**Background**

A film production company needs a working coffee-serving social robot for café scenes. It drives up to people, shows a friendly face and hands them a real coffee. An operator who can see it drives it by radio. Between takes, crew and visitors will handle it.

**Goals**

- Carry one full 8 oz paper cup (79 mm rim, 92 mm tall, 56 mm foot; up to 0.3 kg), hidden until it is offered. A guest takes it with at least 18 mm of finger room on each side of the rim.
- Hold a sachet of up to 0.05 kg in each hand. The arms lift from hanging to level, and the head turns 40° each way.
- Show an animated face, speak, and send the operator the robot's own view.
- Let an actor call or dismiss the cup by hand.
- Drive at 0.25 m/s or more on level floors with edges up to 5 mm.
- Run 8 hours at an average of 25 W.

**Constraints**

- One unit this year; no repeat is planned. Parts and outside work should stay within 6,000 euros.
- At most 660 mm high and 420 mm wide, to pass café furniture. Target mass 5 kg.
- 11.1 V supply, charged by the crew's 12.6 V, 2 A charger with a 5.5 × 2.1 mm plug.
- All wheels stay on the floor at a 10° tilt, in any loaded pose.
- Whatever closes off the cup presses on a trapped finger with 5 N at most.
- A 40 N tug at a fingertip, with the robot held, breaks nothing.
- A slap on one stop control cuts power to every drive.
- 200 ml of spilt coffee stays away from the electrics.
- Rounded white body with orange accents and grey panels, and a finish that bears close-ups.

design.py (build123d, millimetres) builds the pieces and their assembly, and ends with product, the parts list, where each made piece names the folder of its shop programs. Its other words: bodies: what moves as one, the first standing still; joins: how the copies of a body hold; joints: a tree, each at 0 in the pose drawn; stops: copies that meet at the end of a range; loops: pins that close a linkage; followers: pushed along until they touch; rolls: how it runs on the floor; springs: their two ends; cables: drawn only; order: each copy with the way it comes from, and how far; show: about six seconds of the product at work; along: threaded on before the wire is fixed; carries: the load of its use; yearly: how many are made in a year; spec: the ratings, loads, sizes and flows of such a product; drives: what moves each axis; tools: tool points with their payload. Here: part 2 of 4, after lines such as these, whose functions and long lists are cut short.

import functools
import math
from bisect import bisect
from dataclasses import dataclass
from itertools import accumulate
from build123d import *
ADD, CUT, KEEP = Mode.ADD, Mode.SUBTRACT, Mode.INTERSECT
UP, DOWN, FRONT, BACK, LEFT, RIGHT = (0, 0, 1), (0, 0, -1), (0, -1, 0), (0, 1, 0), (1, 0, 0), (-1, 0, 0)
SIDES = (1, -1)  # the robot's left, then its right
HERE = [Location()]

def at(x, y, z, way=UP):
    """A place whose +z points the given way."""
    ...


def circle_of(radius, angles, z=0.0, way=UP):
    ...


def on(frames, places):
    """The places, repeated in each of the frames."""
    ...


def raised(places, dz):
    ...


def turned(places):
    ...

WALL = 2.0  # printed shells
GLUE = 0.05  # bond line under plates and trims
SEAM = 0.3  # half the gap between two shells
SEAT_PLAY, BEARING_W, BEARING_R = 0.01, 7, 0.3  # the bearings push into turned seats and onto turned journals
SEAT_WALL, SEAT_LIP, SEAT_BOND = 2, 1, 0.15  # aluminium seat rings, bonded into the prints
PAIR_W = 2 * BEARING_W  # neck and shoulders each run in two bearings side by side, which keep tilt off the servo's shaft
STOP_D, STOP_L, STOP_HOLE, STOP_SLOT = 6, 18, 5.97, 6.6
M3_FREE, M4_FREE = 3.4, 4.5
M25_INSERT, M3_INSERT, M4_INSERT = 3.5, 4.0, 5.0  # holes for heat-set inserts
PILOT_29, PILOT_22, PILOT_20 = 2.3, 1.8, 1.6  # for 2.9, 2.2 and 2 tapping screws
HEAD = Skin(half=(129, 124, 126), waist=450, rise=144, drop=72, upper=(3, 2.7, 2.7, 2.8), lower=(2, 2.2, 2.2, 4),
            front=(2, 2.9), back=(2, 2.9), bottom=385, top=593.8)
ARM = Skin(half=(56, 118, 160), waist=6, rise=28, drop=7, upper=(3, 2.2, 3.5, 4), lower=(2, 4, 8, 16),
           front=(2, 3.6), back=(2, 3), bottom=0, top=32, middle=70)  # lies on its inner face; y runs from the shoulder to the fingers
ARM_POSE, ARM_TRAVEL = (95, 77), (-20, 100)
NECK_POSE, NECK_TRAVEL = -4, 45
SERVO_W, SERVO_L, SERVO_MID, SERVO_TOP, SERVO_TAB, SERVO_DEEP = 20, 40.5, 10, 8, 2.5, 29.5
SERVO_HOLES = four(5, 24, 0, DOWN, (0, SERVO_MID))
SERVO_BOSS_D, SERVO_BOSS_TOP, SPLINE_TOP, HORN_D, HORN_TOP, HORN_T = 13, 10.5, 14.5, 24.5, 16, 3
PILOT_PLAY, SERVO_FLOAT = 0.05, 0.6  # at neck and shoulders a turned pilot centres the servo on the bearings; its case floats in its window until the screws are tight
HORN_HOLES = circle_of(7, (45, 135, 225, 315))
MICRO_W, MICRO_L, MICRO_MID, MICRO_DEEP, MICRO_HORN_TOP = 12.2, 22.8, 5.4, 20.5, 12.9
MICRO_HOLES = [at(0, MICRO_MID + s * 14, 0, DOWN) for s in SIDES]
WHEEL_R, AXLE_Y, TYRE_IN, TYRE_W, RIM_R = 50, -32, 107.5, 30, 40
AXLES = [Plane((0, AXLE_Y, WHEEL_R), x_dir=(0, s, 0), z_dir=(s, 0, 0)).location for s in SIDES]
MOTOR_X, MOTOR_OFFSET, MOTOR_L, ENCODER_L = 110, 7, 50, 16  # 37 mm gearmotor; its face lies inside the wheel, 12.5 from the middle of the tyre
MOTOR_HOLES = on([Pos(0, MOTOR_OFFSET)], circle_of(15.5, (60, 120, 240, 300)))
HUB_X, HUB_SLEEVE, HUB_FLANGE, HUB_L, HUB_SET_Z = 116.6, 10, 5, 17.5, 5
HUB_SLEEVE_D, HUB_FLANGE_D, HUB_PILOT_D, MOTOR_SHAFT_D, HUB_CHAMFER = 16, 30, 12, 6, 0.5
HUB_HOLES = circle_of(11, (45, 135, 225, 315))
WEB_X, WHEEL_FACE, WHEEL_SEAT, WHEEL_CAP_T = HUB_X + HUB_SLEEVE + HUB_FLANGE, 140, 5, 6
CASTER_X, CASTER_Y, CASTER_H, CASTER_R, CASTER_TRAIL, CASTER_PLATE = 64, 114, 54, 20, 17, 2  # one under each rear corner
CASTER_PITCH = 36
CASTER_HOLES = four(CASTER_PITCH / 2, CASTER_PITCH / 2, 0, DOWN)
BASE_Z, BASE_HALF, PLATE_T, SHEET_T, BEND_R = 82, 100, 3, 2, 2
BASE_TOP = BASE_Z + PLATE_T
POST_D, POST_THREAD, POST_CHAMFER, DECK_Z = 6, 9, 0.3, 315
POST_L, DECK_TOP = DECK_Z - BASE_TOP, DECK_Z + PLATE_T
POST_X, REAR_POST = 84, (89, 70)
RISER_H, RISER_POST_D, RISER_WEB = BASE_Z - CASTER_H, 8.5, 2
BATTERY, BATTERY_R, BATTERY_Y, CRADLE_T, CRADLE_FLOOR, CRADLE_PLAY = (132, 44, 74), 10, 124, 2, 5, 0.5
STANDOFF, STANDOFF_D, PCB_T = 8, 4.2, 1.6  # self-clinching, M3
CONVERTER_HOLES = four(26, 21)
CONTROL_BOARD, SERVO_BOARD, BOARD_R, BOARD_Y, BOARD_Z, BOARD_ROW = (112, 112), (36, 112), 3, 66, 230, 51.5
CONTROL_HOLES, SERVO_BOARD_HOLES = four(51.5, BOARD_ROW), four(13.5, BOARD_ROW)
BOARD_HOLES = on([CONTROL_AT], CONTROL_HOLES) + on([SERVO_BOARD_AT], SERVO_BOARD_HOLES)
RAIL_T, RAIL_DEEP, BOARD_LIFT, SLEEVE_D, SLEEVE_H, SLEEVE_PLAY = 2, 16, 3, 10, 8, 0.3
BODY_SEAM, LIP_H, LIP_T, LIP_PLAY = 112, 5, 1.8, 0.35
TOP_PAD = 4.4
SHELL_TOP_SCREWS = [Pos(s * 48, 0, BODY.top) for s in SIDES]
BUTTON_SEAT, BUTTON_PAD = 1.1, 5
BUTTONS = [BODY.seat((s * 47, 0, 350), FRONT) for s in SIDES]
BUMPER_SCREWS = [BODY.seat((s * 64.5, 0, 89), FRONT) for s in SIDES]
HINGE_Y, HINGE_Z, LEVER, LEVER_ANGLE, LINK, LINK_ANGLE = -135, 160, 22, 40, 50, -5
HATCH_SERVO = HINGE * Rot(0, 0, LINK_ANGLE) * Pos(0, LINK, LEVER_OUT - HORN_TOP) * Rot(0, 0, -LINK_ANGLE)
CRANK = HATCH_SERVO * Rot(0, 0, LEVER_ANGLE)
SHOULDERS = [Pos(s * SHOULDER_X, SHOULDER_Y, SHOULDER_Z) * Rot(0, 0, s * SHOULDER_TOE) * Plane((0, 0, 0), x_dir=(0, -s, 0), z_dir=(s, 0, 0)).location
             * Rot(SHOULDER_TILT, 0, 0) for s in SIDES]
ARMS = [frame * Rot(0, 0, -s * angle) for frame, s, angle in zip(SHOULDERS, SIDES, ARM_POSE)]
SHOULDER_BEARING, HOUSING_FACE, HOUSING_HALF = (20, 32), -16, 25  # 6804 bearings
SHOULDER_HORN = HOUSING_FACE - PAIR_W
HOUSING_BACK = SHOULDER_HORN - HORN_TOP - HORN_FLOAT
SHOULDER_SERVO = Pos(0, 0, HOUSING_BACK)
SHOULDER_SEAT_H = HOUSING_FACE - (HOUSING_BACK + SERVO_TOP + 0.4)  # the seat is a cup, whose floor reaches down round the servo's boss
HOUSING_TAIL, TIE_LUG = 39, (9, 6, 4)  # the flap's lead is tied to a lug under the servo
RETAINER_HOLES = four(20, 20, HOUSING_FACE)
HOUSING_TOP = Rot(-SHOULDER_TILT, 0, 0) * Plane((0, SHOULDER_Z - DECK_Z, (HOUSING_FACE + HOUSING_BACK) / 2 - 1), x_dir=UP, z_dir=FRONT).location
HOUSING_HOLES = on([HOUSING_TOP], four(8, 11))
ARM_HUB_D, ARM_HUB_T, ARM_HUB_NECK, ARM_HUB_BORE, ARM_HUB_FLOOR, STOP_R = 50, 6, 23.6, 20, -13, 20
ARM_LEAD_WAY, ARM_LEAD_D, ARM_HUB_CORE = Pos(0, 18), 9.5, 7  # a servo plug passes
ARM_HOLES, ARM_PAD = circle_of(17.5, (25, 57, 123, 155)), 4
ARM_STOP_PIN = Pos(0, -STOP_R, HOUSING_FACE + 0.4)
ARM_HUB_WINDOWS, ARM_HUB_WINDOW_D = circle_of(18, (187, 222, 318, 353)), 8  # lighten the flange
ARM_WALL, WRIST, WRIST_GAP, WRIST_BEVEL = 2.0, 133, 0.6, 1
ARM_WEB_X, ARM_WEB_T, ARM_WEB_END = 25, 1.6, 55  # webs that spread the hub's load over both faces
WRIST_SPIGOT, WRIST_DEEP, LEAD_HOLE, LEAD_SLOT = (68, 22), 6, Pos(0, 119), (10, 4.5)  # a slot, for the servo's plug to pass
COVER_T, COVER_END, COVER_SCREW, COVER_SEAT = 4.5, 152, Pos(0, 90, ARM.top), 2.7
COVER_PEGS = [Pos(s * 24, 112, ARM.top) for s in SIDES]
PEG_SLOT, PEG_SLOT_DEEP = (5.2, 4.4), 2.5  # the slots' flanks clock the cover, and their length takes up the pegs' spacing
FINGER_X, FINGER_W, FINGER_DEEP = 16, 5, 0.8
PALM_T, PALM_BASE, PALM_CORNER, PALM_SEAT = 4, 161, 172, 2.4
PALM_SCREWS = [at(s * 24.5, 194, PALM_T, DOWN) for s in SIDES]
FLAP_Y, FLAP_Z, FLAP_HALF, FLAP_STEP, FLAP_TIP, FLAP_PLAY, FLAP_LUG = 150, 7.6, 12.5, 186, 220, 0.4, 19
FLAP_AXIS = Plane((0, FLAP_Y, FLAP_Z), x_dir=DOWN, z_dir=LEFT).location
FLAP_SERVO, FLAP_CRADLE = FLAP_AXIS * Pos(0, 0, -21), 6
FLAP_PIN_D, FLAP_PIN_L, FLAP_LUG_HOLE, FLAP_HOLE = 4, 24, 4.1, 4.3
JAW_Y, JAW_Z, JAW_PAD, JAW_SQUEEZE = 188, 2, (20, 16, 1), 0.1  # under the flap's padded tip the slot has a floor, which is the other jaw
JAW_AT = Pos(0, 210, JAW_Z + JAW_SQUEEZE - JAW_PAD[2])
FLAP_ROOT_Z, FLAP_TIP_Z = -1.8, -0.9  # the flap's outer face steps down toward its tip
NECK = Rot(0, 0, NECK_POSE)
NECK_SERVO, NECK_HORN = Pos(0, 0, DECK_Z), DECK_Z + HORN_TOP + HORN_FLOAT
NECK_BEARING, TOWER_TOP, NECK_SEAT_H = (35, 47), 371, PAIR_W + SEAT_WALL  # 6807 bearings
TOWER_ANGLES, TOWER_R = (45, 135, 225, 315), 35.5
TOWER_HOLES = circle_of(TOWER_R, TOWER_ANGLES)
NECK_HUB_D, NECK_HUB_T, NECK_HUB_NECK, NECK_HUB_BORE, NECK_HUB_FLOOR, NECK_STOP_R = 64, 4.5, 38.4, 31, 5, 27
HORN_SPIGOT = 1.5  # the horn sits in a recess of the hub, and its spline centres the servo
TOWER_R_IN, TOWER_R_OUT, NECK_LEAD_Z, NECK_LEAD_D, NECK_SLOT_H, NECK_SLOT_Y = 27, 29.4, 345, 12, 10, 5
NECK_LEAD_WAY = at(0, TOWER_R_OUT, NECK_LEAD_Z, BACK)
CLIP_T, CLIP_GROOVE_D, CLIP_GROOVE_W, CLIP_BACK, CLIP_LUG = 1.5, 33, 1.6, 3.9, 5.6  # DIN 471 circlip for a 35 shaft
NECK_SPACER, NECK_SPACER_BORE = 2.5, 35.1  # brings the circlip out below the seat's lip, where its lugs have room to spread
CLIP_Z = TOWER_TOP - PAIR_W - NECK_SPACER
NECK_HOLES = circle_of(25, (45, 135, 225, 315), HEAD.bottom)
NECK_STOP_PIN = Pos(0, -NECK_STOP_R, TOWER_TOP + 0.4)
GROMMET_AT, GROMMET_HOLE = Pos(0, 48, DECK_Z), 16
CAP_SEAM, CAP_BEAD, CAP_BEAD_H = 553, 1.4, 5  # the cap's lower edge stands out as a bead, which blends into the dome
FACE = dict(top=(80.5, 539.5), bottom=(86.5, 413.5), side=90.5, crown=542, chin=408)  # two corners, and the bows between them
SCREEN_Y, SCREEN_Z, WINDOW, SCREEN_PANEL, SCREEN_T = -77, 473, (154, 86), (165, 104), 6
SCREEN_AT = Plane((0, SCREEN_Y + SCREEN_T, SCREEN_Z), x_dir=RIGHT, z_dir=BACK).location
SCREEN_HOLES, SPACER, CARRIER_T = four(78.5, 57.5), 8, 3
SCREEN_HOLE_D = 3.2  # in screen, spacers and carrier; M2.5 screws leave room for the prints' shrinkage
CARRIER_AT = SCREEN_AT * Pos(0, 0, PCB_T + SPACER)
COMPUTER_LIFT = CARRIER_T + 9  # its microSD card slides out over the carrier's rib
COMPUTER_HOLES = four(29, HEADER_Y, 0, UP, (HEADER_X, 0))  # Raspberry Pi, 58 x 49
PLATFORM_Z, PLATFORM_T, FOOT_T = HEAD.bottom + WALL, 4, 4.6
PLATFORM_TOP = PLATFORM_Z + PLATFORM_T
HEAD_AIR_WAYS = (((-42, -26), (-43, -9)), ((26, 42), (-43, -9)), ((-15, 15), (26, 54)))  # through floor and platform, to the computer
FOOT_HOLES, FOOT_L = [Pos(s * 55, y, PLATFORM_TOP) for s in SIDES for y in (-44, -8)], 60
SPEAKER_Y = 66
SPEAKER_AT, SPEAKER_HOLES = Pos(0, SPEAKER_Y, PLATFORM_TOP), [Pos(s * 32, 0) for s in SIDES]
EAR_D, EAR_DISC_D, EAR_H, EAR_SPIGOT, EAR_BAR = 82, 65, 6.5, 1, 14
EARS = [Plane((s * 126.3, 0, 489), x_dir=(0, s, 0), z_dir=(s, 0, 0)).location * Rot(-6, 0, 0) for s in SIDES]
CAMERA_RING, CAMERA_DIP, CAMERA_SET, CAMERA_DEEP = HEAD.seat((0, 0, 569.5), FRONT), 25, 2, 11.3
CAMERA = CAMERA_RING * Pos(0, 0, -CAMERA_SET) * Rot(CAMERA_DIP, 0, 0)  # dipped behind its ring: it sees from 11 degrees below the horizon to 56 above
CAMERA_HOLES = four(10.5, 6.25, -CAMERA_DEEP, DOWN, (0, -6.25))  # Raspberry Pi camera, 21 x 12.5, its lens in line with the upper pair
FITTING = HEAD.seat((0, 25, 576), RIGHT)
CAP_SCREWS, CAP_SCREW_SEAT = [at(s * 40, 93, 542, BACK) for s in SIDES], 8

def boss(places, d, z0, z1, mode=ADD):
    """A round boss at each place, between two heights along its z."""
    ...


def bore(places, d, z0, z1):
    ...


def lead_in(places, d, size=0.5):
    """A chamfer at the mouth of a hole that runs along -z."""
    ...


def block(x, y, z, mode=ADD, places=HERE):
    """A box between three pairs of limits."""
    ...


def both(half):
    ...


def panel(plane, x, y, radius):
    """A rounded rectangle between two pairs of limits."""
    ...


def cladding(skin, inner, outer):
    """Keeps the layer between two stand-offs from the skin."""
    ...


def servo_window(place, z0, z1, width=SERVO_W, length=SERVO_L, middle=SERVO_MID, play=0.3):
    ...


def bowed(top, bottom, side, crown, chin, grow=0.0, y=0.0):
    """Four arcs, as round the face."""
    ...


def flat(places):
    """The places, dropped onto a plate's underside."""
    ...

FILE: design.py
def make_board_panel():
    """Slides onto the rear posts, and is shut in between base plate and deck."""
    x, y = REAR_POST
    posts, edge, low, high = [Pos(s * x, y) for s in SIDES], BOARD_Y - BOARD_LIFT, BASE_TOP, DECK_Z - 0.1
    rails = [BOARD_Z + s * BOARD_ROW for s in SIDES]
    with BuildPart() as frame:
        for z in rails:
            side = [(x - 12, edge), (x - 4, y + 2), (x + 3, y - 3), (x - 14, edge - RAIL_DEEP)]
            with BuildSketch(Plane.XY.offset(z)):
                Polygon(*side, *((-across, along) for across, along in reversed(side)), align=None)
            extrude(amount=RAIL_T / 2, both=True)
            boss(posts, SLEEVE_D, z - SLEEVE_H / 2, z + SLEEVE_H / 2)
        for s in SIDES:
            block((s * (x - 5.6), s * (x - 3.3)), (y - 3, y + 3), (low, high))
        for z in (low, high - SLEEVE_H / 2):
            boss(posts, SLEEVE_D, z, z + SLEEVE_H / 2)
        boss(BOARD_HOLES, 8, -9, 0)
        bore(posts, POST_D + SLEEVE_PLAY, low, high)
        lead_in(turned(raised(posts, low)), POST_D + SLEEVE_PLAY)
        bore(BOARD_HOLES, M3_INSERT, -6.5, 0)
    return frame.part


def make_caster_riser():
    """Four sleeves and a cross of webs, clamped between the caster and the base plate."""
    with BuildPart() as riser:
        boss(flat(CASTER_HOLES), RISER_POST_D, 0, RISER_H)
        block(both(CASTER_PITCH / math.sqrt(2)), both(RISER_WEB / 2), (0, RISER_H), ADD, [Rot(0, 0, s * 45) for s in SIDES])
        bore(flat(CASTER_HOLES), M4_FREE, 0, RISER_H)
    return riser.part


def board(size, holes):
    with BuildPart() as pcb:
        extrude(panel(Plane.XY, both(size[0] / 2), both(size[1] / 2), BOARD_R), PCB_T)
        bore(holes, 3.2, 0, PCB_T)
    return pcb.part


def make_control_board():
    return board(CONTROL_BOARD, CONTROL_HOLES)


def make_servo_board():
    return board(SERVO_BOARD, SERVO_BOARD_HOLES)


# ---------------------------------------------------------------- wheels

HUB_SET_SCREW = at(0, 0, HUB_SET_Z, FRONT)


def make_wheel_hub():
    """Grips the 6 mm D-shaft with a set screw"""
    with BuildPart() as hub:
        boss(HERE, HUB_SLEEVE_D, 0, HUB_SLEEVE)
        boss(HERE, HUB_FLANGE_D, HUB_SLEEVE, HUB_SLEEVE + HUB_FLANGE)
        boss(HERE, HUB_PILOT_D, 0, HUB_L)
        ends = hub.edges().filter_by(GeomType.CIRCLE).group_by(Axis.Z)
        chamfer(ends[0] + ends[-1], HUB_CHAMFER)
        bore(HERE, MOTOR_SHAFT_D, 0, HUB_L)
        lead_in(turned(HERE), MOTOR_SHAFT_D, HUB_CHAMFER)
        bore(HUB_HOLES, 3, HUB_SLEEVE, HUB_L)
        bore([HUB_SET_SCREW], 4, 0, HUB_SLEEVE_D)
    return hub.part


def make_wheel():
    """Origin on the face that meets the hub."""
    face, inner, flange = WHEEL_FACE - WEB_X, TYRE_IN - WEB_X, TYRE_IN + TYRE_W - WEB_X
    with BuildPart() as wheel:
        boss(HERE, 2 * RIM_R, inner, flange)
        chamfer(wheel.edges().sort_by(Axis.Z)[0], 0.8)
        bore(HERE, 2 * RIM_R - 4, inner, flange)
        boss(HERE, 90, flange, face)
        boss(HERE, 32, 0, face)
        ribs = [Rot(0, 0, a) for a in range(0, 360, 60)]
        block((15, RIM_R - 1), both(0.9), (0, flange), ADD, ribs)
        block((17, RIM_R - 1), both(0.9), (HUB_X + 1 - WEB_X, 0), ADD, ribs)
        with BuildSketch(Plane.XY.offset(face)):
            for a in range(0, 360, 90):
                SlotArc(Edge.make_circle(40.5, start_angle=a - 33, end_angle=a + 33), 4.5)
        extrude(amount=-0.8, mode=CUT)
        bore(HERE, HUB_PILOT_D + 0.3, 0, HUB_L - HUB_SLEEVE - HUB_FLANGE + 0.5)
        lead_in(turned(HERE), HUB_PILOT_D + 0.3)
        bore(HUB_HOLES, M3_FREE, 0, face)
        bore(HUB_HOLES, 6.4, WHEEL_SEAT, face)
        bore(circle_of(24, range(30, 360, 60)), 12, flange, face)  # between the ribs, under the cap
        bore(HERE, M3_INSERT, face - 8, face)
    return wheel.part


def make_wheel_cap():
    with BuildPart() as cap:
        with BuildSketch(Plane.XZ):
            Polygon((0, 0), (7, 0), (7, 2), (31, 2), (31, 0), (35.5, 0), (35.5, 2), (32, WHEEL_CAP_T - 1.4), (9, WHEEL_CAP_T), (0, WHEEL_CAP_T), align=None)
        revolve(axis=Axis.Z)
        block((11, 40), both(1.3), (WHEEL_CAP_T - 2.6, WHEEL_CAP_T), CUT, [Rot(0, 0, a) for a in range(0, 360, 45)])
        bore(HERE, M3_FREE, 0, WHEEL_CAP_T)
        bore(HERE, 6.4, WHEEL_CAP_T / 2, WHEEL_CAP_T)
    return cap.part


# ---------------------------------------------------------------- shoulders and neck

def seat_ring(bearing, high):
    """Gives a printed housing a true seat; origin on its mouth."""
    with BuildPart() as ring:
        boss(HERE, bearing[1] + 2 * SEAT_WALL, -high, 0)
        bore(HERE, bearing[1] - 2 * SEAT_LIP, -high, 0)
        bore(HERE, bearing[1] + SEAT_PLAY, -PAIR_W, 0)
        lead_in(HERE, bearing[1] + SEAT_PLAY, BEARING_R)
    return ring.part


def make_shoulder_seat():
    """The pilot for the servo's boss is bored in line with the bearings' seat."""
    with BuildPart() as seat:
        add(seat_ring(SHOULDER_BEARING, SHOULDER_SEAT_H))  # H7 for the 6804 bearings
        boss(HERE, SHOULDER_BEARING[1], -SHOULDER_SEAT_H, SEAT_WALL - SHOULDER_SEAT_H)
        bore(HERE, SERVO_BOSS_D + PILOT_PLAY, -SHOULDER_SEAT_H, 0)  # takes the MG996R's boss
        lead_in([at(0, 0, -SHOULDER_SEAT_H, DOWN)], SERVO_BOSS_D + PILOT_PLAY, BEARING_R)
    return seat.part


def make_neck_seat():
    return seat_ring(NECK_BEARING, NECK_SEAT_H)  # H7 for the 6807 bearings


def make_shoulder_housing():
    back, pocket, (wide, long, thick) = HOUSING_BACK, SHOULDER_BEARING[1] + 2 * (SEAT_WALL + SEAT_BOND), TIE_LUG
    with BuildPart() as housing:
        boss(HERE, pocket + 6, back, HOUSING_FACE)
        boss(RETAINER_HOLES, 9, back - HOUSING_FACE, 0)
        block(both(28), both(2), (back, HOUSING_FACE), ADD, [Rot(0, 0, s * 45) for s in SIDES])
        block(both(16), (-40, 0), (back, HOUSING_FACE))
        extrude(panel(Plane.XY.offset(back), both(14), (0, HOUSING_TAIL), 3), SERVO_TOP + 1)
        extrude(panel(Plane.XY.offset(back), both(wide / 2), (HOUSING_TAIL - 2, HOUSING_TAIL + long), 1.5), thick)
        block(both(2), (HOUSING_TAIL + 1, HOUSING_TAIL + 3), (back, back + thick), CUT)  # for a 2.5 cable tie
        block(both(40), both(40), (0, 20), CUT, [HOUSING_TOP])
        block(both(5.5), (-40, -pocket / 2 - 3), (back, HOUSING_FACE), CUT)
        servo_window(SHOULDER_SERVO, 0, SERVO_TOP + 1, play=SERVO_FLOAT)
        bore(HERE, pocket, HOUSING_FACE - SHOULDER_SEAT_H, HOUSING_FACE)
        lead_in([Pos(0, 0, HOUSING_FACE)], pocket)
        bore(on([SHOULDER_SERVO], SERVO_HOLES), PILOT_29, -SERVO_TOP - 1, 0)
        bore(RETAINER_HOLES + HOUSING_HOLES, M3_INSERT, -6.5, 1)
    return housing.part


def make_shoulder_retainer():
    """Holds the outer rings; its slot stops the arm. Turned over, it serves the right side."""
    with BuildPart() as retainer:
        with BuildSketch():
            RectangleRounded(2 * HOUSING_HALF + 2, 2 * HOUSING_HALF + 2, 5)
            Circle(SHOULDER_BEARING[1] / 2 - 1.5, mode=CUT)
            SlotArc(Edge.make_circle(STOP_R, start_angle=269 - ARM_TRAVEL[1], end_angle=271 - ARM_TRAVEL[0]), STOP_SLOT, mode=CUT)
        extrude(amount=SHEET_T)
        bore(flat(RETAINER_HOLES), M3_FREE, 0, SHEET_T)
    return retainer.part


def make_shoulder_hub():
    with BuildPart() as hub:
        boss(HERE, SHOULDER_BEARING[0] - SEAT_PLAY, SHOULDER_HORN, 0)  # h6 journal in the 6804 bearings
        boss(HERE, ARM_HUB_NECK, HOUSING_FACE, 0)
        boss(HERE, ARM_HUB_D, -ARM_HUB_T, 0)
        ends = hub.edges().filter_by(GeomType.CIRCLE).group_by(Axis.Z)
        chamfer(ends[0] + ends[-1], HUB_CHAMFER)
        bore(HERE, ARM_HUB_BORE, ARM_HUB_FLOOR, 0)
        bore(HERE, ARM_HUB_CORE, SHOULDER_HORN, 0)
        bore([ARM_LEAD_WAY], ARM_LEAD_D, -ARM_HUB_T, 0)
        lead_in([ARM_LEAD_WAY], ARM_LEAD_D)
        bore(HORN_HOLES, M3_FREE, SHOULDER_HORN, ARM_HUB_FLOOR)
        bore(ARM_HOLES, 3, -ARM_HUB_T, 0)
        bore(ARM_HUB_WINDOWS, ARM_HUB_WINDOW_D, -ARM_HUB_T, 0)
        bore([ARM_STOP_PIN], STOP_HOLE, 0, STOP_L)
    return hub.part


def make_neck_tower():
    pocket, seat = NECK_BEARING[1] / 2 + SEAT_WALL + SEAT_BOND, TOWER_TOP - NECK_SEAT_H
    with BuildPart() as tower:
        with BuildSketch(Plane.XZ):
            Polygon((TOWER_R_IN, DECK_TOP), (TOWER_R_OUT, DECK_TOP), (TOWER_R_OUT, TOWER_TOP), (pocket + 0.5, TOWER_TOP), (pocket, TOWER_TOP - 0.5),
                    (pocket, seat), (pocket - 2, seat), (pocket - 2, seat - 2), (TOWER_R_IN, seat - 7), align=None)
        revolve(axis=Axis.Z)
        boss(TOWER_HOLES, 9, DECK_TOP, TOWER_TOP)
        block((28, TOWER_R), both(2.5), (DECK_TOP, TOWER_TOP), ADD, [Rot(0, 0, a) for a in TOWER_ANGLES])
        for top in SHELL_TOP_SCREWS:
            x = top.position.X
            with BuildSketch(Plane.XZ):
                Polygon((x * 0.59, DECK_TOP + 15), (x, TOWER_TOP - 18), (x, TOWER_TOP - 1), (x * 0.59, TOWER_TOP - 1), align=None)
            extrude(amount=2.5, both=True)
        boss(SHELL_TOP_SCREWS, 9, -28, -TOP_PAD)
        with BuildSketch(Plane.XZ):  # clears the servo
            half, eaves = SERVO_W / 2 + 1.5, DECK_Z + SERVO_TOP + 0.5
            Polygon((-half, DECK_TOP), (half, DECK_TOP), (half, eaves), (0, eaves + half), (-half, eaves), align=None)
        extrude(amount=-40, mode=CUT)
        bore([NECK_LEAD_WAY], NECK_LEAD_D, -8, 1)
        bore(raised(TOWER_HOLES, TOWER_TOP) + turned(raised(TOWER_HOLES, DECK_TOP)) + raised(SHELL_TOP_SCREWS, -TOP_PAD), M3_INSERT, -7, 0)
    return tower.part


def make_neck_retainer():
    with BuildPart() as retainer:
        with BuildSketch():
            RectangleRounded(67, 67, 12)
            Circle(NECK_BEARING[1] / 2 - 1.5, mode=CUT)
            SlotArc(Edge.make_circle(NECK_STOP_R, start_angle=269 - NECK_TRAVEL, end_angle=271 + NECK_TRAVEL), STOP_SLOT, mode=CUT)
        extrude(amount=SHEET_T)
        bore(TOWER_HOLES, M3_FREE, 0, SHEET_T)
    return retainer.part


def make_neck_spacer():
    with BuildPart() as spacer:
        boss(HERE, NECK_HUB_NECK, 0, NECK_SPACER)
        bore(HERE, NECK_SPACER_BORE, 0, NECK_SPACER)
    return spacer.part


def make_neck_hub():
    journal = NECK_BEARING[0] - SEAT_PLAY
    with BuildPart() as hub:
        boss(HERE, journal, NECK_HORN - HORN_SPIGOT, HEAD.bottom)  # h6 journal in the 6807 bearings
        boss(HERE, NECK_HUB_NECK, TOWER_TOP, HEAD.bottom)
        boss(HERE, NECK_HUB_D, HEAD.bottom - NECK_HUB_T, HEAD.bottom)
        ends = hub.edges().filter_by(GeomType.CIRCLE).group_by(Axis.Z)
        chamfer(ends[0] + ends[-1], HUB_CHAMFER)
        bore(HERE, journal + 1, CLIP_Z - CLIP_GROOVE_W, CLIP_Z)
        boss(HERE, CLIP_GROOVE_D, CLIP_Z - CLIP_GROOVE_W, CLIP_Z)
        bore(HERE, NECK_HUB_BORE, NECK_HORN + NECK_HUB_FLOOR, HEAD.bottom)
        bore(HERE, HORN_D + PILOT_PLAY, NECK_HORN - HORN_SPIGOT, NECK_HORN)  # takes the 24.5 disc horn
        lead_in([at(0, 0, NECK_HORN - HORN_SPIGOT, DOWN)], HORN_D + PILOT_PLAY, BEARING_R)
        block(both(journal), (NECK_SLOT_Y, journal), both(NECK_SLOT_H / 2), CUT, [Pos(0, 0, NECK_LEAD_Z)])
        bore(HORN_HOLES, M3_FREE, NECK_HORN, CLIP_Z)
        bore(NECK_HOLES, 3, -NECK_HUB_T, 0)
        bore([NECK_STOP_PIN], STOP_HOLE, 0, STOP_L)
    return hub.part


# ---------------------------------------------------------------- arms and hands: one shape serves both sides

def wrist(y, grow):
    """The section of the hand's spigot."""
    half, thick = WRIST_SPIGOT[0] / 2 + grow, WRIST_SPIGOT[1] / 2 + grow
    return panel(Plane.XZ.offset(-y), both(half), (15.5 - thick, 15.5 + thick), 7 + grow)

def make_arm_shell():
    end = WRIST - WRIST_GAP
    with BuildPart(mode=Mode.PRIVATE) as room:
        add(ARM.solid(-ARM_WALL))
        block(both(80), (end - 4, 300), both(50), CUT)
        block(both(ARM_WEB_X + ARM_WEB_T / 2), (-60, ARM_HUB_D / 2 + 2), (0, ARM_PAD), CUT)
        block(both(ARM_WEB_T / 2), (-60, ARM_WEB_END), (0, ARM.top), CUT, [Pos(s * ARM_WEB_X, 0) for s in SIDES])
        bore([COVER_SCREW], 9, -ARM.top, 0)
    with BuildPart() as arm:
        add(ARM.solid())
        block(both(80), (end, 300), both(50), CUT)
        chamfer(arm.faces().sort_by(Axis.Y)[-1].edges(), WRIST_BEVEL)
        add(room.part, mode=CUT)
        extrude(wrist(end, 0.2), 6, mode=CUT)
        for half, y in ((22, (3, 80)), (17, (98, 124))):  # reach the hub's screws, the flap's plug and its lead
            extrude(panel(Plane.XY.offset(ARM.top - 4), both(half), y, 8), 6, mode=CUT)
        boss(COVER_PEGS, 4, -1, 2)
        bore([COVER_SCREW], M3_INSERT, -7, 0)
        bore([ARM_LEAD_WAY], ARM_LEAD_D + 3, 0, ARM_PAD)  # the lead's socket passes
        bore(ARM_HOLES, M3_FREE, 0, ARM_PAD)
        bore([ARM_STOP_PIN], STOP_D + 0.3, 0, STOP_L + 0.4)  # the stop pin clocks the arm
        with BuildSketch(Plane(LEAD_HOLE)):
            SlotOverall(*LEAD_SLOT, rotation=90)
        extrude(amount=ARM_PAD, mode=CUT)
    return arm.part


def cover_blank():
    """The raised plate on the outside of arm and hand."""
    outline = ARM.ring(ARM.top)
    steps = ((1, 0), (1, COVER_T - 2), (0.985, COVER_T - 0.9), (0.945, COVER_T))
    wires = [outline.transform_geometry(Matrix([[k, 0, 0, 0], [0, (1 + k) / 2, 0, ARM.middle * (1 - k) / 2], [0, 0, 1, dz]])) for k, dz in steps]
    return Solid.make_loft(wires, ruled=True)


def make_arm_cover():
    with BuildPart() as cover:
        add(cover_blank())
        block(both(80), (WRIST - WRIST_GAP, 300), both(50), CUT)
        for x, y in (((-26, -1), (14, 83)), ((1, 26), (14, 83)), (both(18), (97, 128))):
            extrude(panel(Plane.XY.offset(ARM.top), x, y, 3), 2.9, mode=CUT)
        with BuildSketch(*(Plane(peg) for peg in COVER_PEGS)):
            SlotOverall(*PEG_SLOT)
        extrude(amount=PEG_SLOT_DEEP, mode=CUT)
        bore([COVER_SCREW], M3_FREE, 0, COVER_T)
        bore([COVER_SCREW], 6.4, COVER_SEAT, COVER_T)
    return cover.part


def make_hand_cover():
    with BuildPart() as cover:
        add(cover_blank())
        block(both(80), (WRIST + WRIST_GAP, COVER_END), both(50), KEEP)
        chamfer(cover.faces().sort_by(Axis.Y)[-1].edges().sort_by(Axis.Z)[-1], 0.8)
    return cover.part


def palm_outline(grow):
    """All that lies beyond the palm plate's bowed edge."""
    with BuildSketch(mode=Mode.PRIVATE) as outline:
        with BuildLine():
            ThreePointArc((-55, PALM_CORNER - grow), (0, PALM_BASE - grow), (55, PALM_CORNER - grow))
            Polyline((55, PALM_CORNER - grow), (55, 300), (-55, 300), (-55, PALM_CORNER - grow))
        make_face()
    return outline.sketch


def make_hand():
    start = WRIST + WRIST_GAP
    with BuildPart(mode=Mode.PRIVATE) as room:
        add(ARM.solid(-ARM_WALL))
        block(both(80), (-100, start + 2), both(50), CUT)
        bore(PALM_SCREWS, 9, -ARM.top, 1)
        block((FLAP_LUG + 0.4, FLAP_LUG + 2.4), (FLAP_Y - 4, FLAP_Y + 4), (0, ARM.top), CUT)  # keeps the flap's pin in
    with BuildPart(mode=Mode.PRIVATE) as grooves:
        block(both(FINGER_W / 2), (COVER_END, 300), (0, 50), ADD, [Pos(s * FINGER_X, 0) for s in SIDES])
        add(ARM.solid(-FINGER_DEEP), mode=CUT)
    with BuildPart() as hand:
        add(ARM.solid())
        block(both(80), (-100, start), both(50), CUT)
        chamfer(hand.faces().sort_by(Axis.Y)[0].edges(), WRIST_BEVEL)
        add(grooves.part, mode=CUT)
        add(room.part, mode=CUT)
        extrude(wrist(start, 3), 2 * WRIST_GAP)
        extrude(wrist(start, 0), WRIST_DEEP)
        chamfer(hand.faces().sort_by(Axis.Y)[0].edges(), 0.5)
        extrude(wrist(start + 2.5, -2), 12, mode=CUT)
        extrude(palm_outline(0.2), PALM_T, both=True, mode=CUT)
        for x, y in (((-45.5, -28), (143.5, 174.5)), ((-28.5, -14.6), (137, 174.5)), ((-16, 13.2), (141.8, 174.5)), ((13, FLAP_LUG + 0.4), (143.6, 174.5))):
            block(x, y, (-1, PALM_T), CUT)  # takes servo, cradle, flap and lug
        bore(PALM_SCREWS, M3_INSERT, -7, 0)
    return hand.part


def make_palm_plate():
    slot, cradle = FLAP_HALF + FLAP_PLAY, FLAP_SERVO.position.X
    with BuildPart() as plate:
        extrude(Face(ARM.ring(PALM_T)), PALM_T, dir=DOWN)
        extrude(palm_outline(0), PALM_T, dir=UP, mode=KEEP)
        block((slot, FLAP_LUG), (FLAP_Y - 6, 165.5), (0, FLAP_Z + 5.5))
        block((cradle, cradle + FLAP_CRADLE), (137.5, 174), (1.5, 17.5))
        servo_window(FLAP_SERVO, -MICRO_DEEP - 6, 9, MICRO_W, MICRO_L, MICRO_MID)
        block(both(MICRO_W / 2 + 0.3), (0, 22.2), (-MICRO_DEEP - 20, 0), CUT, [FLAP_SERVO])
        block(both(slot), (100, JAW_Y), (0, PALM_T), CUT)
        with BuildSketch(Plane.XY.offset(JAW_Z)):  # the jaw's rim is bevelled, so that it doesn't crease a sachet
            with Locations((0, FLAP_TIP + FLAP_PLAY)):
                Rectangle(2 * slot, FLAP_TIP - FLAP_STEP, align=(Align.CENTER, Align.MAX))
        extrude(amount=-JAW_Z, taper=-40, mode=CUT)
        bore(on([FLAP_SERVO], MICRO_HOLES), PILOT_22, -FLAP_CRADLE, 0)
        bore([FLAP_AXIS], FLAP_LUG_HOLE, 0, FLAP_LUG)
        bore(PALM_SCREWS, M3_FREE, 0, PALM_T)
        bore(PALM_SCREWS, 6.4, PALM_SEAT, PALM_T)
    return plate.part


def micro_horn_outline(place, grow):
    with BuildSketch(Plane(place), mode=Mode.PRIVATE) as outline:
        Circle(3.5 + grow)
        SlotCenterPoint((0, 7.5), (0, 15), 4 + 2 * grow)
    return outline.sketch


def make_flap():
    jaw = JAW_AT.position.Z
    with BuildPart() as flap:
        with BuildSketch(Plane.YZ):
            with Locations((FLAP_Y, FLAP_Z)):
                Circle(FLAP_Z)
            Polygon((FLAP_Y, 0), (FLAP_Y + 12, FLAP_ROOT_Z), (FLAP_STEP + 8, FLAP_ROOT_Z), (FLAP_STEP + 16, FLAP_TIP_Z), (FLAP_TIP, FLAP_TIP_Z), (FLAP_TIP, jaw),
                    (JAW_Y - 1, jaw), (FLAP_Y + 20, 9), (FLAP_Y + 3, 2 * FLAP_Z - 0.7), align=None)
        extrude(amount=FLAP_HALF, both=True)
        block(both(FLAP_HALF), (FLAP_STEP - 2.5, FLAP_STEP - 1.5), (FLAP_ROOT_Z, FLAP_ROOT_Z + 0.6), CUT)
        block(both(1), (FLAP_STEP, FLAP_STEP + 9), (FLAP_ROOT_Z, PALM_T), CUT)
        extrude(micro_horn_outline(FLAP_SERVO * Pos(0, 0, MICRO_HORN_TOP), 0.1), -6, mode=CUT)
        bore([FLAP_AXIS], FLAP_HOLE, -FLAP_HALF, FLAP_HALF)
    return flap.part


# ---------------------------------------------------------------- head

def make_head_shell():
    with BuildPart(mode=Mode.PRIVATE) as room:
        add(HEAD.solid(-WALL))
        bore(EARS, EAR_D - 4, -4.2, 5)
        bore(CAP_SCREWS, 10, 0, 30)
    with BuildPart(mode=Mode.PRIVATE) as rim:
        extrude(bowed(**FACE, grow=7.5, y=-40), 100, dir=FRONT)
        extrude(bowed(**FACE, grow=2.5, y=-40), 100, dir=FRONT, mode=CUT)
        cladding(HEAD, -WALL / 2, 1.6)
        chamfer(rim.faces().sort_by(SortBy.AREA)[-1].edges(), 1.2)
    with BuildPart() as head:
        add(HEAD.solid())
        block(both(200), both(200), (CAP_SEAM - SEAM, 700), CUT)
        boss(EARS, EAR_D - 2, -4, 0)
        bore(EARS, EAR_D + 1, 0, 8)
        boss(EARS, EAR_DISC_D, 0, EAR_SPIGOT)
        add(room.part, mode=CUT)
        add(rim.part)
        extrude(bowed(**FACE, y=-40), 100, dir=FRONT, mode=CUT)
        with BuildSketch(Plane.XZ.offset(-90)):  # for the speaker's sound and the computer's heat
            with Locations((0, 425), (0, 510)), GridLocations(8, 0, 7, 1):
                SlotOverall(22, 2.5, rotation=90)
        extrude(amount=-50, mode=CUT)
        bore(EARS, EAR_DISC_D - 9, -8, 5)  # behind the ear discs
        bore(CAP_SCREWS, M3_FREE, 0, 30)
        bore(CAP_SCREWS, 6.4, CAP_SCREW_SEAT, 30)
        bore(HERE, 27, HEAD.bottom, PLATFORM_Z)
        for x, y in HEAD_AIR_WAYS:
            extrude(panel(Plane.XY.offset(HEAD.bottom), x, y, 4), WALL, mode=CUT)
        bore(NECK_HOLES, M3_FREE, 0, WALL)
        bore([NECK_STOP_PIN], STOP_D + 0.3, 0, STOP_L + 0.4)  # the stop pin clocks the head
    return head.part


def make_cap():
    low = CAP_SEAM + SEAM
    with BuildPart(mode=Mode.PRIVATE) as room:
        add(HEAD.solid(-WALL))
        block(both(200), both(200), (300, low + 2), CUT)
    with BuildPart(mode=Mode.PRIVATE) as posts:
        boss(on([CAMERA], CAMERA_HOLES), 4.6, -2 * CAMERA_DEEP, 0)
        add(HEAD.solid(-WALL / 2), mode=KEEP)
    with BuildPart() as cap:
        add(HEAD.solid())
        block(both(200), both(200), (300, low + CAP_BEAD_H / 2), CUT)
        add(Solid.make_loft([HEAD.ring(low + dz, grow) for dz, grow in ((0, CAP_BEAD / 2), (CAP_BEAD, CAP_BEAD), (CAP_BEAD_H, 0.2))], ruled=True))
        add(room.part, mode=CUT)
        extrude(Face(HEAD.ring(low, -WALL - LIP_PLAY)), LIP_H + 1, dir=DOWN)
        extrude(Face(HEAD.ring(low, -WALL - LIP_PLAY - LIP_T)).moved(Pos(0, 0, 2)), LIP_H + 4, dir=DOWN, mode=CUT)
        for screw in CAP_SCREWS:
            x, y, z = screw.position
            block((x - 6, x + 6), (y - 0.2, y + 12), (z, low), CUT)
            block((x - 5, x + 5), (y - 8, y - 0.2), (z - 5, low + 2.5))
            block((x - 5, x + 5), (y - 1, y + 4), (low, low + 2.5))
        bore(CAP_SCREWS, M3_INSERT, -9, 0)
        extrude(panel(Plane.XY.offset(low + 10), both(14), (-56, 66), 8), 50, mode=CUT)  # under the crest
        add(posts.part)
        bore([CAMERA_RING], 12.3, -6, 3)
        bore([CAMERA_RING], 18.4, -0.6, 3)
        block(both(5.8), both(5.8), (-CAMERA_DEEP, -2.7), CUT, [CAMERA])
        bore(on([CAMERA], CAMERA_HOLES), PILOT_20, -5.6, 0)
    return cap.part


def make_crest():
    with BuildPart() as crest:
        block(both(24), (-73, 80), (CAP_SEAM + 10, 620))
        cladding(HEAD, GLUE, 1.5)
    return crest.part


def make_cap_fitting():
    with BuildPart() as fitting:
        with BuildSketch(Plane(FITTING).offset(-5)):
            RectangleRounded(28, 35, 11)
        extrude(amount=12, taper=16)
        fillet(fitting.faces().sort_by(Axis(FITTING))[-1].edges(), 3.5)
        extrude(panel(Plane(FITTING).offset(6.2), both(5), both(7), 2.5), 2, mode=CUT)
        block((9, 15), (-3, 9), (2, 3.8), CUT, [FITTING])
        add(HEAD.solid(GLUE), mode=CUT)
    return fitting.part


def make_camera_ring():
    with BuildPart() as ring:
        with BuildSketch(Plane.XZ):
            Polygon((4.7, -1.8), (6, -1.8), (6, -0.6), (9, -0.6), (9, 0.9), (8, 1.8), (6.2, 1.8), (4.7, 0.3), align=None)
        revolve(axis=Axis.Z)
    return ring.part


def make_ear():
    with BuildPart() as ear:
        boss(HERE, EAR_D, 0, EAR_H)
        fillet(ear.edges().sort_by(Axis.Z)[-1], 4.5)
        with BuildSketch(Plane.XZ) as bar:
            Polygon((-35, EAR_H - 1), (35, EAR_H - 1), (34, EAR_H + 3.5), (-34, EAR_H + 3.5), align=None)
            fillet(bar.vertices().group_by(Axis.Y)[-1], 2.5)
        bridge = extrude(amount=EAR_BAR / 2, both=True, mode=Mode.PRIVATE)
        add(bridge.chamfer(1.2, None, [e for e in bridge.edges() if abs(e.center().Y) > 1 and e.center().Z > EAR_H]))
        bore(HERE, EAR_D - 5, 0, 3)
        boss(HERE, EAR_DISC_D + 3.4, 0, 3)
        bore(HERE, EAR_DISC_D + 0.4, 0, EAR_H + 0.1)
    return ear.part


def make_ear_disc():
    with BuildPart() as disc:
        boss(HERE, EAR_DISC_D, EAR_SPIGOT, EAR_H)
        chamfer(disc.edges().sort_by(Axis.Z)[-1], 0.6)
        for x in (-18, 0, 18):
            half = 27 - abs(x) * 0.65
            extrude(panel(Plane.XY.offset(EAR_SPIGOT), (x - 8, x + 8), both(half), 3), 3.5, mode=CUT)
    return disc.part


def face_funnel(grow, sink=0.0):
    """The hollow from the screen out to the face's rim."""
    low = SCREEN_Z - WINDOW[1] / 2 - 1
    inner = bowed((79, 528), (79, low - sink), 79.5, 535, low - 0.5 - sink, grow, SCREEN_Y - 2 + grow)
    outer = bowed((80, 530), (85, 409 - sink), 88, 540, 407 - sink, grow, -117)
    return Solid.make_loft([inner.face().outer_wire(), outer.face().outer_wire()], ruled=True)


def make_face_surround():
    behind = -WALL - 0.2
    with BuildPart(mode=Mode.PRIVATE) as border:
        extrude(bowed(**FACE, grow=3, y=-50), 66, dir=FRONT)
        add(HEAD.solid(behind - 2), mode=CUT)
    with BuildPart(mode=Mode.PRIVATE) as motif:
        with BuildSketch(Plane.XY.offset(400)):
            Polygon((-31, -84), (-31, -86), (-23, -86), (-14, -98), (-6, -98), (-4, -94), (4, -94), (6, -98), (14, -98), (23, -86), (31, -86), (31, -84), align=None)
        extrude(amount=40, dir=UP)
        add(face_funnel(0, 0.7), mode=KEEP)
    with BuildPart() as surround:
        add(face_funnel(2))
        add(border.part)
        extrude(panel(Plane(SCREEN_AT), both(SCREEN_PANEL[0] / 2 + 2.5), both(SCREEN_PANEL[1] / 2 + 2.5), 2), -SCREEN_T - 1.9)
        boss(on([SCREEN_AT], SCREEN_HOLES), 9, -SCREEN_T - 12, 0)
        add(HEAD.solid(behind), mode=KEEP)
        add(face_funnel(0), mode=CUT)
        add(motif.part, mode=CUT)
        block(both(SCREEN_PANEL[0] / 2 + 0.3), both(SCREEN_PANEL[1] / 2 + 0.3), (-SCREEN_T, 0), CUT, [SCREEN_AT])
        block(both(WINDOW[0] / 2), both(WINDOW[1] / 2), (-10, 0), CUT, [SCREEN_AT])
        with BuildSketch(Plane.XZ.offset(2 - SCREEN_Y)):
            with Locations((0, 526)):
                RectangleRounded(100, 8, 2)
                Circle(3.2, mode=CUT)
        extrude(amount=0.6, both=True, mode=CUT)
        bore(on([SCREEN_AT], SCREEN_HOLES), M25_INSERT, -6.5, 0)
    return surround.part


def make_screen_carrier():
    """Stands on the head platform with the screen in front and the computer behind"""
    foot = PLATFORM_TOP - SCREEN_Z
    feet = [CARRIER_AT.inverse() * hole for hole in FOOT_HOLES]
    with BuildPart() as carrier:
        extrude(panel(Plane.XY, both(84), both(63), 5), CARRIER_T)
        block(both(62), (foot, -50), (0, CARRIER_T))
        for x, y in (((-75, -50), both(52)), ((50, 75), both(52)), (both(40), (30, 55)), (both(40), (-72, -30)), (both(40), both(19))):
            extrude(panel(Plane.XY, x, y, 5), CARRIER_T, mode=CUT)
        for s in SIDES:
            block((s * 44, s * 62), (foot, foot + FOOT_T), (0, FOOT_L))
        with BuildSketch(*(Plane.YZ.offset(x) for x in (-46.5, 44))):  # ribs that take a push on the screen down to the feet
            Polygon((foot + 1, 1), (60, 1), (60, CARRIER_T), (20, CARRIER_T + 4.5), (-48, CARRIER_T + 4.5), (foot + FOOT_T, FOOT_L), (foot + 1, FOOT_L), align=None)
        extrude(amount=2.5)
        boss(COMPUTER_HOLES, 6, 0, COMPUTER_LIFT)
        bore(COMPUTER_HOLES, PILOT_22, COMPUTER_LIFT - 8, COMPUTER_LIFT)
        bore(SCREEN_HOLES, SCREEN_HOLE_D, 0, CARRIER_T)
        bore(feet, M3_FREE, 0, FOOT_T)
    return carrier.part


def make_head_platform():
    """Clamps the head's floor to the neck hub"""
    with BuildPart() as platform:
        level = Plane.XY.offset(PLATFORM_Z)
        for x, y in ((both(62), (-52, 0)), (both(24), (-40, 65)), (both(38), (SPEAKER_Y - 8, SPEAKER_Y + 8))):
            extrude(panel(level, x, y, 6), PLATFORM_T)
        for x, y in HEAD_AIR_WAYS:
            extrude(panel(level, x, y, 4), PLATFORM_T, mode=CUT)
        bore(HERE, 27, PLATFORM_Z, PLATFORM_TOP)
        bore(flat(NECK_HOLES), M3_FREE, PLATFORM_Z, PLATFORM_TOP)
        bore([NECK_STOP_PIN], STOP_D + 0.3, 0, STOP_L + 0.4)
        bore(FOOT_HOLES + on([SPEAKER_AT], SPEAKER_HOLES), M3_INSERT, -PLATFORM_T, 0)
    return platform.part


# ---------------------------------------------------------------- bought parts

def screw(d, length, head_d, head_h, key, top_d=None):
    """Origin under the head, shank along -z; with top_d the head is domed."""
    with BuildPart() as part:
        with BuildSketch(Plane.XZ):
            with BuildLine():
                shank = [(0, head_h), (0, -length), (d * 0.38, -length), (d / 2, d * 0.12 - length), (d / 2, 0), (head_d / 2, 0)]
                if top_d:
                    Polyline(*shank, (head_d / 2, head_h * 0.2))
                    RadiusArc((head_d / 2, head_h * 0.2), (top_d / 2, head_h), -head_d * 0.6)
                    Line((top_d / 2, head_h), (0, head_h))
                else:
                    Polyline(*shank, (head_d / 2, head_h * 0.9), (head_d * 0.45, head_h), close=True)
            make_face()
        revolve(axis=Axis.Z)
        with BuildSketch(Plane.XY.offset(head_h)):
            RegularPolygon(key / 2, 6, major_radius=False)
        extrude(amount=-head_h * 0.55, mode=CUT)
    return part.part


@functools.cache
def make_button_screw(d, length):
    """ISO 7380"""
    return screw(d, length, 1.9 * d, 0.55 * d, {3: 2, 4: 2.5}[d], 0.9 * d)


@functools.cache
def make_cap_screw(d, length):
    """ISO 4762"""
    return screw(d, length, {2: 3.8, 2.5: 4.5, 3: 5.5, 4: 7}[d], d, {2: 1.5, 2.5: 2, 3: 2.5, 4: 3}[d])


@functools.cache
def make_tapping_screw(d, length):
    head_d, head_h = {2: (3.8, 1.66), 2.2: (4.2, 1.8), 2.9: (5.5, 2.4)}[d]
    with BuildPart() as part:
        with BuildSketch(Plane.XZ):
            Polygon((0, -length), (d / 10, -length), (d / 2, 0.8 * d - length), (d / 2, 0), (head_d / 2, 0), (head_d / 2, head_h / 2), (head_d / 3, head_h), (0, head_h), align=None)
        revolve(axis=Axis.Z)
        block(both(d * 0.4), both(0.3), (head_h / 2, head_h), CUT, [Rot(0, 0, 0), Rot(0, 0, 90)])
    return part.part


def make_sunk_screw(length):
    """ISO 10642 M3"""
    with BuildPart() as part:
        with BuildSketch(Plane.XZ):
            Polygon((0, -length), (1.2, -length), (1.5, 0.3 - length), (1.5, -1.86), (3.36, 0), (0, 0), align=None)
        revolve(axis=Axis.Z)
        with BuildSketch():
            RegularPolygon(1, 6, major_radius=False)
        extrude(amount=-1.3, mode=CUT)
    return part.part


@functools.cache
def make_set_screw(length):
    """ISO 4026 M4"""
    with BuildPart() as part:
        boss(HERE, 4, -length, 0)
        chamfer(part.edges().sort_by(Axis.Z)[0], 0.45)
        with BuildSketch():
            RegularPolygon(1, 6, major_radius=False)
        extrude(amount=-2.3, mode=CUT)
    return part.part


@functools.cache
def make_sleeve(outer, inner, z0, z1):
    with BuildPart() as part:
        boss(HERE, outer, z0, z1)
        bore(HERE, inner, z0, z1)
    return part.part


def make_insert(d, length):
    return make_sleeve(d + 1, d, -length, 0)


def make_dowel(d, length):
    with BuildPart() as part:
        boss(HERE, d, 0, length)
        chamfer(part.edges().filter_by(GeomType.CIRCLE), d / 10)
    return part.part


def make_clip(inner, outer, thick, gap):
    with BuildPart() as part:
        add(make_sleeve(outer, inner, 0, thick))
        block(both(gap / 2), (-outer, 0), (0, thick), CUT)
    return part.part


def make_circlip():
    """DIN 471, as it sits in its groove."""
    bore_r = CLIP_GROOVE_D / 2
    lugs = circle_of(bore_r + CLIP_LUG / 2, (258, 282))
    with BuildPart() as clip:
        boss([Pos(0, 0.8)], CLIP_GROOVE_D + 2 * CLIP_BACK - 1.6, 0, CLIP_T)
        boss(lugs, CLIP_LUG, 0, CLIP_T)
        bore(HERE, CLIP_GROOVE_D, 0, CLIP_T)
        bore(lugs, 2.5, 0, CLIP_T)
        block(both(1.6), (-CLIP_GROOVE_D, 0), (0, CLIP_T), CUT)
    return clip.part


def make_thumb_screw():
    """DIN 464 M3 x 8"""
    with BuildPart() as part:
        boss(HERE, 3, -8, 0)
        chamfer(part.edges().sort_by(Axis.Z)[0], 0.35)
        boss(HERE, 6, 0, 7.5)
        boss(HERE, 12, 5, 7.5)
    return part.part


def make_slab(size):
    with BuildPart() as slab:
        block(both(size[0] / 2), both(size[1] / 2), (0, size[2]))
    return slab.part


def make_panel_nut(d, flats, thick):
    with BuildPart() as part:
        with BuildSketch():
            RegularPolygon(flats / 2, 6, major_radius=False)
            Circle(d / 2, mode=CUT)
        extrude(amount=thick)
    return part.part


def make_inner_ring(size):
    with BuildPart() as ring:
        add(make_sleeve(size[0] + 3.8, size[0], 0, BEARING_W))
        chamfer(ring.edges().filter_by(GeomType.CIRCLE).group_by(SortBy.RADIUS)[0], BEARING_R)
    return ring.part


def make_outer_ring(size):
    with BuildPart() as ring:
        add(make_sleeve(size[1], size[0] + 4, 0, BEARING_W))
        chamfer(ring.edges().filter_by(GeomType.CIRCLE).group_by(SortBy.RADIUS)[-1], BEARING_R)
        for z in (0, BEARING_W - 0.3):
            bore(HERE, size[1] - 3.8, z, z + 0.3)  # the shields lie back
    return ring.part


def spline(d, teeth, z):
    with BuildSketch(Plane.XY.offset(z), mode=Mode.PRIVATE) as star:
        radii = [d / 2 - 0.3 * (k % 2) for k in range(2 * teeth)]
        Polygon([(r * math.cos(math.pi * k / teeth), r * math.sin(math.pi * k / teeth)) for k, r in enumerate(radii)], align=None)
    return star.sketch


def make_servo():
    near, far = SERVO_MID - SERVO_L / 2, SERVO_MID + SERVO_L / 2
    with BuildPart() as case:
        extrude(panel(Plane.XY.offset(-SERVO_DEEP), both(SERVO_W / 2), (near, far), 1), SERVO_DEEP + SERVO_TOP)
        extrude(panel(Plane.XY, both(9.5), (SERVO_MID - 27, SERVO_MID + 27), 1), -SERVO_TAB)
        boss(HERE, SERVO_BOSS_D, 0, SERVO_BOSS_TOP)
        bore(HERE, 6.1, 1, SERVO_BOSS_TOP)
        bore(SERVO_HOLES, 4, 0, SERVO_TAB)
    return case.part


def make_servo_output():
    with BuildPart() as shaft:
        boss(HERE, 6, 1.1, 10.8)
        extrude(spline(5.9, 25, 10), SPLINE_TOP - 10)  # 25-tooth servo spline
        bore(HERE, 3, SPLINE_TOP - 7, SPLINE_TOP)
    return shaft.part


def horn_hub():
    boss(HERE, 9, 11, HORN_TOP)
    extrude(spline(5.9, 25, 10), SPLINE_TOP - 10, mode=CUT)
    bore(HERE, 3.2, 11, HORN_TOP)


def make_disc_horn():
    with BuildPart() as horn:
        boss(HERE, HORN_D, HORN_TOP - HORN_T, HORN_TOP)
        horn_hub()
        bore(HORN_HOLES, 3, HORN_TOP - HORN_T, HORN_TOP)
    return horn.part


def make_crank_horn():
    with BuildPart() as horn:
        with BuildSketch(Plane.XY.offset(HORN_TOP)):
            SlotCenterPoint((0, LEVER / 2), (0, LEVER), 8)
        extrude(amount=-HORN_T)
        horn_hub()
        bore([Pos(0, LEVER)], 3, 0, HORN_TOP)
    return horn.part


def make_micro_servo():
    with BuildPart() as case:
        block(both(MICRO_W / 2), (MICRO_MID - MICRO_L / 2, MICRO_MID + MICRO_L / 2), (-MICRO_DEEP, 2))
        block(both(MICRO_W / 2), (MICRO_MID - 16.1, MICRO_MID + 16.1), (-SERVO_TAB, 0))
        boss(HERE, 11.6, 0, 7.8)
        boss([Pos(0, 6.5)], 5.5, 0, 7)
        bore(HERE, 4.9, 1, 7.8)
        bore(MICRO_HOLES, 2.3, 0, SERVO_TAB)
    return case.part


def make_micro_output():
    with BuildPart() as shaft:
        boss(HERE, 4.8, 1.1, 8.1)
        extrude(spline(4.7, 20, 8), 3.5)  # 20-tooth micro servo spline
        bore(HERE, 2, 6.5, 11.5)
    return shaft.part


def make_micro_horn():
    with BuildPart() as horn:
        extrude(micro_horn_outline(Pos(0, 0, MICRO_HORN_TOP), 0), -1.5)
        boss(HERE, 7, 8.3, MICRO_HORN_TOP)
        extrude(spline(4.7, 20, 8), 3.5, mode=CUT)
        bore(HERE, 2.2, 8, MICRO_HORN_TOP)
    return horn.part


def make_gearmotor():
    with BuildPart() as motor:
        boss([Pos(0, MOTOR_OFFSET)], 37, -26, 0)
        boss([Pos(0, MOTOR_OFFSET)], 33, -MOTOR_L, 0)
        boss([Pos(0, MOTOR_OFFSET)], 31, -MOTOR_L - ENCODER_L, 0)
        boss(HERE, 12, 0, 6)
        bore(HERE, MOTOR_SHAFT_D + 0.02, -10, 6)
        bore(MOTOR_HOLES, 3, -6, 0)
    return motor.part


def make_motor_shaft():
    with BuildPart() as shaft:
        boss(HERE, MOTOR_SHAFT_D - 0.04, -9.9, 21)
        chamfer(shaft.edges().sort_by(Axis.Z)[-1], 0.3)
        block(both(3), (-3, -2.5), (7, 21), CUT)
    return shaft.part


def make_tyre():
    with BuildPart() as tyre:
        with BuildSketch(Plane.XZ) as section:
            with Locations((RIM_R, 0)):
                Rectangle(WHEEL_R - RIM_R, TYRE_W, align=Align.MIN)
            fillet(section.vertices().group_by(Axis.X)[-1], 4)
            with Locations(*((WHEEL_R, TYRE_W / 2 + s * 4) for s in SIDES)):
                Rectangle(2, 1.4, mode=CUT)
        revolve(axis=Axis.Z)
    return tyre.part


CASTER_AXLE = Plane((0, CASTER_TRAIL, CASTER_R - CASTER_H), z_dir=LEFT).location


def make_caster_plate():
    with BuildPart() as plate:
        extrude(panel(Plane.XY, both(23), both(23), 4), -CASTER_PLATE)
        boss(HERE, 28, -5, 0)
        boss(HERE, 7.9, -11, 0)
        boss(HERE, 13, -11, -9.2)
        bore(CASTER_HOLES, M4_FREE, 0, CASTER_PLATE)
    return plate.part


def make_caster_fork():
    with BuildPart() as fork:
        boss(HERE, 30, -9.1, -5.1)
        with BuildSketch(Plane.YZ.offset(9), Plane.YZ.offset(-10.5)):
            with Locations((-4.5, -12), (4.5, -12), (CASTER_TRAIL, CASTER_R - CASTER_H)):
                Circle(6)
            make_hull()
        extrude(amount=1.5)
        bore(HERE, 8, -10, 0)
        boss([CASTER_AXLE], 5, -12, 12)
    return fork.part


def make_caster_wheel():
    with BuildPart() as wheel:
        boss(HERE, 2 * CASTER_R, -8.7, 8.7)
        fillet(wheel.edges().filter_by(GeomType.CIRCLE), 4)
        bore(HERE, 5.1, -9, 9)
    return wheel.part


def make_battery():
    with BuildPart() as pack:
        extrude(panel(Plane.XY, both(BATTERY[0] / 2), both(BATTERY[1] / 2), BATTERY_R), BATTERY[2])
    return pack.part


def make_converter():
    with BuildPart() as module:
        extrude(panel(Plane.XY, both(30), both(25), 1), PCB_T)
        for s in SIDES:
            block((s * 19, s * 29), both(13), (PCB_T, 22))  # heat sinks
            block(both(5), (s * 17, s * 24.5), (PCB_T, 11.5))  # screw terminals
        boss(HERE, 22, PCB_T, 13)
        bore(CONVERTER_HOLES, 3.2, 0, PCB_T)
    return module.part


def make_grommet():
    with BuildPart() as grommet:
        boss(HERE, GROMMET_HOLE, 0, PLATE_T)
        for z in (-1.5, PLATE_T):
            boss(HERE, GROMMET_HOLE + 2, z, z + 1.5)
        bore(HERE, GROMMET_HOLE - 5, -2, PLATE_T + 2)
    return grommet.part


def make_button_body():
    with BuildPart() as body:
        boss(HERE, 18.5, 0, 3.5)
        chamfer(body.edges().sort_by(Axis.Z)[-1], 1)
        boss(HERE, 16, -13, 0)
        boss(HERE, 12, -20, 0)
        bore(HERE, 13.2, -4, 4)
        bore(HERE, 14.6, -4, -2)
    return body.part


def make_button_cap(d=13, high=7):
    with BuildPart() as cap:
        boss(HERE, d, 4.5, high)
        fillet(cap.edges().sort_by(Axis.Z)[-1], 1.2)
        boss(HERE, 13, -4, 5)
        boss(HERE, 14.4, -4, -2.05)
    return cap.part


def make_main_switch():
    with BuildPart() as switch:
        block(both(10.5), both(7.5), (0, 2))
        block(both(9.5), both(6.35), (-11, 0))
        block(both(3.9), both(2.4), (-17.1, 0))
        with BuildSketch(Plane.XZ):
            Polygon((-8.3, 1), (8.3, 1), (8.3, 5.1), (-8.3, 3), align=None)
        extrude(amount=5, both=True)
    return switch.part


def make_charge_socket():
    with BuildPart() as socket:
        boss(HERE, 10, 0, 2)
        boss(HERE, 8, -8, 0)
        boss(HERE, 6.5, -13, 0)
        bore(HERE, 5.7, -9, 2)
        boss(HERE, 2, -10, 1)
    return socket.part


def make_screen():
    with BuildPart() as screen:
        block(both(SCREEN_PANEL[0] / 2), both(SCREEN_PANEL[1] / 2), (-SCREEN_T, 0))
        block(both(SCREEN_PANEL[0] / 2), both(62), (0, PCB_T))
        block((56, 68), (10, 25), (0, 7.5))  # HDMI and USB sockets
        block((56, 62), (-20, -12), (0, 4.5))
        bore(SCREEN_HOLES, SCREEN_HOLE_D, 0, PCB_T)
    return screen.part


def make_computer():
    with BuildPart() as computer:
        extrude(panel(Plane.XY, both(42.5), both(28), 3), PCB_T)
        for x, y, high in (((23, 44.5), (-25.5, -9.5), 15), ((27, 44.5), (-5.5, 7.5), 17), ((27, 44.5), (12.5, 25.5), 17),  # network and USB
                           ((-35.5, 15), (22, 27), 10), ((-22, -8), (-4, 10), 8), ((-18, -3), (-29, -18), 8), ((-35.5, -28), (-29, -23.5), 4.5)):
            block(x, y, (0, high))
        block((-45, -29), both(6), (-1.4, 0))  # microSD card in its socket
        bore(COMPUTER_HOLES, 2.7, 0, PCB_T)
    return computer.part


def make_camera():
    with BuildPart() as camera:
        block(both(12.5), (-14.5, 9.4), (-CAMERA_DEEP - 1, -CAMERA_DEEP))
        block(both(5.4), both(5.4), (-CAMERA_DEEP, -3))
        boss(HERE, 7, -CAMERA_DEEP, 0)
        bore(HERE, 5, -0.6, 0)
        bore(CAMERA_HOLES, 2.2, 0, 1)
    return camera.part


def make_speaker():
    with BuildPart() as speaker:
        extrude(panel(Plane.XY, both(26), both(10), 2), 30)
        extrude(panel(Plane.XY, both(36), both(5), 3), 4.6)
        bore([at(0, 10, 15, BACK)], 24, -1.5, 0)
        bore(SPEAKER_HOLES, M3_FREE, 0, 5)
    return speaker.part

def make_cup():
    with BuildPart() as cup:
        with BuildSketch(Plane.XZ):
            Polygon((0, 0), (28, 0), (38, 89), (39.5, 89), (39.5, 92), (37, 92), (35.8, 80), (0, 80), align=None)
        revolve(axis=Axis.Z)
    return cup.part


# ---------------------------------------------------------------- where the fasteners stand

MOTORS = raised(AXLES, MOTOR_X)
HUBS, WHEELS = raised(AXLES, HUB_X), raised(AXLES, WEB_X)
FLAP_SERVOS = on(ARMS, [FLAP_SERVO])
SERVOS = [*on(SHOULDERS, [SHOULDER_SERVO]), NECK_SERVO, HATCH_SERVO]  # left shoulder, right shoulder, neck, hatch
SERVO_OUTPUTS = [*on(ARMS, [SHOULDER_SERVO]), NECK * NECK_SERVO, CRANK]
RETAINERS = [SHOULDERS[0] * Pos(0, 0, HOUSING_FACE), SHOULDERS[1] * Pos(0, 0, HOUSING_FACE + SHEET_T) * Rot(0, 180, 0)]
BUTTON_FACES = raised(BUTTONS, BUTTON_SEAT)
SHOULDER_PAIR, NECK_PAIR = ([Pos(0, 0, top - PAIR_W), Pos(0, 0, top - BEARING_W)] for top in (HOUSING_FACE, TOWER_TOP))

# name: standard, size, length, places. Screws of the wheels, casters, motors, hubs, posts and the hatch's link are locked by a nylon patch (DIN 267-28), and go in dry.
FASTENERS = {
    "Bumper insert": ("INSERT", 4, 6, BUMPER_SCREWS),
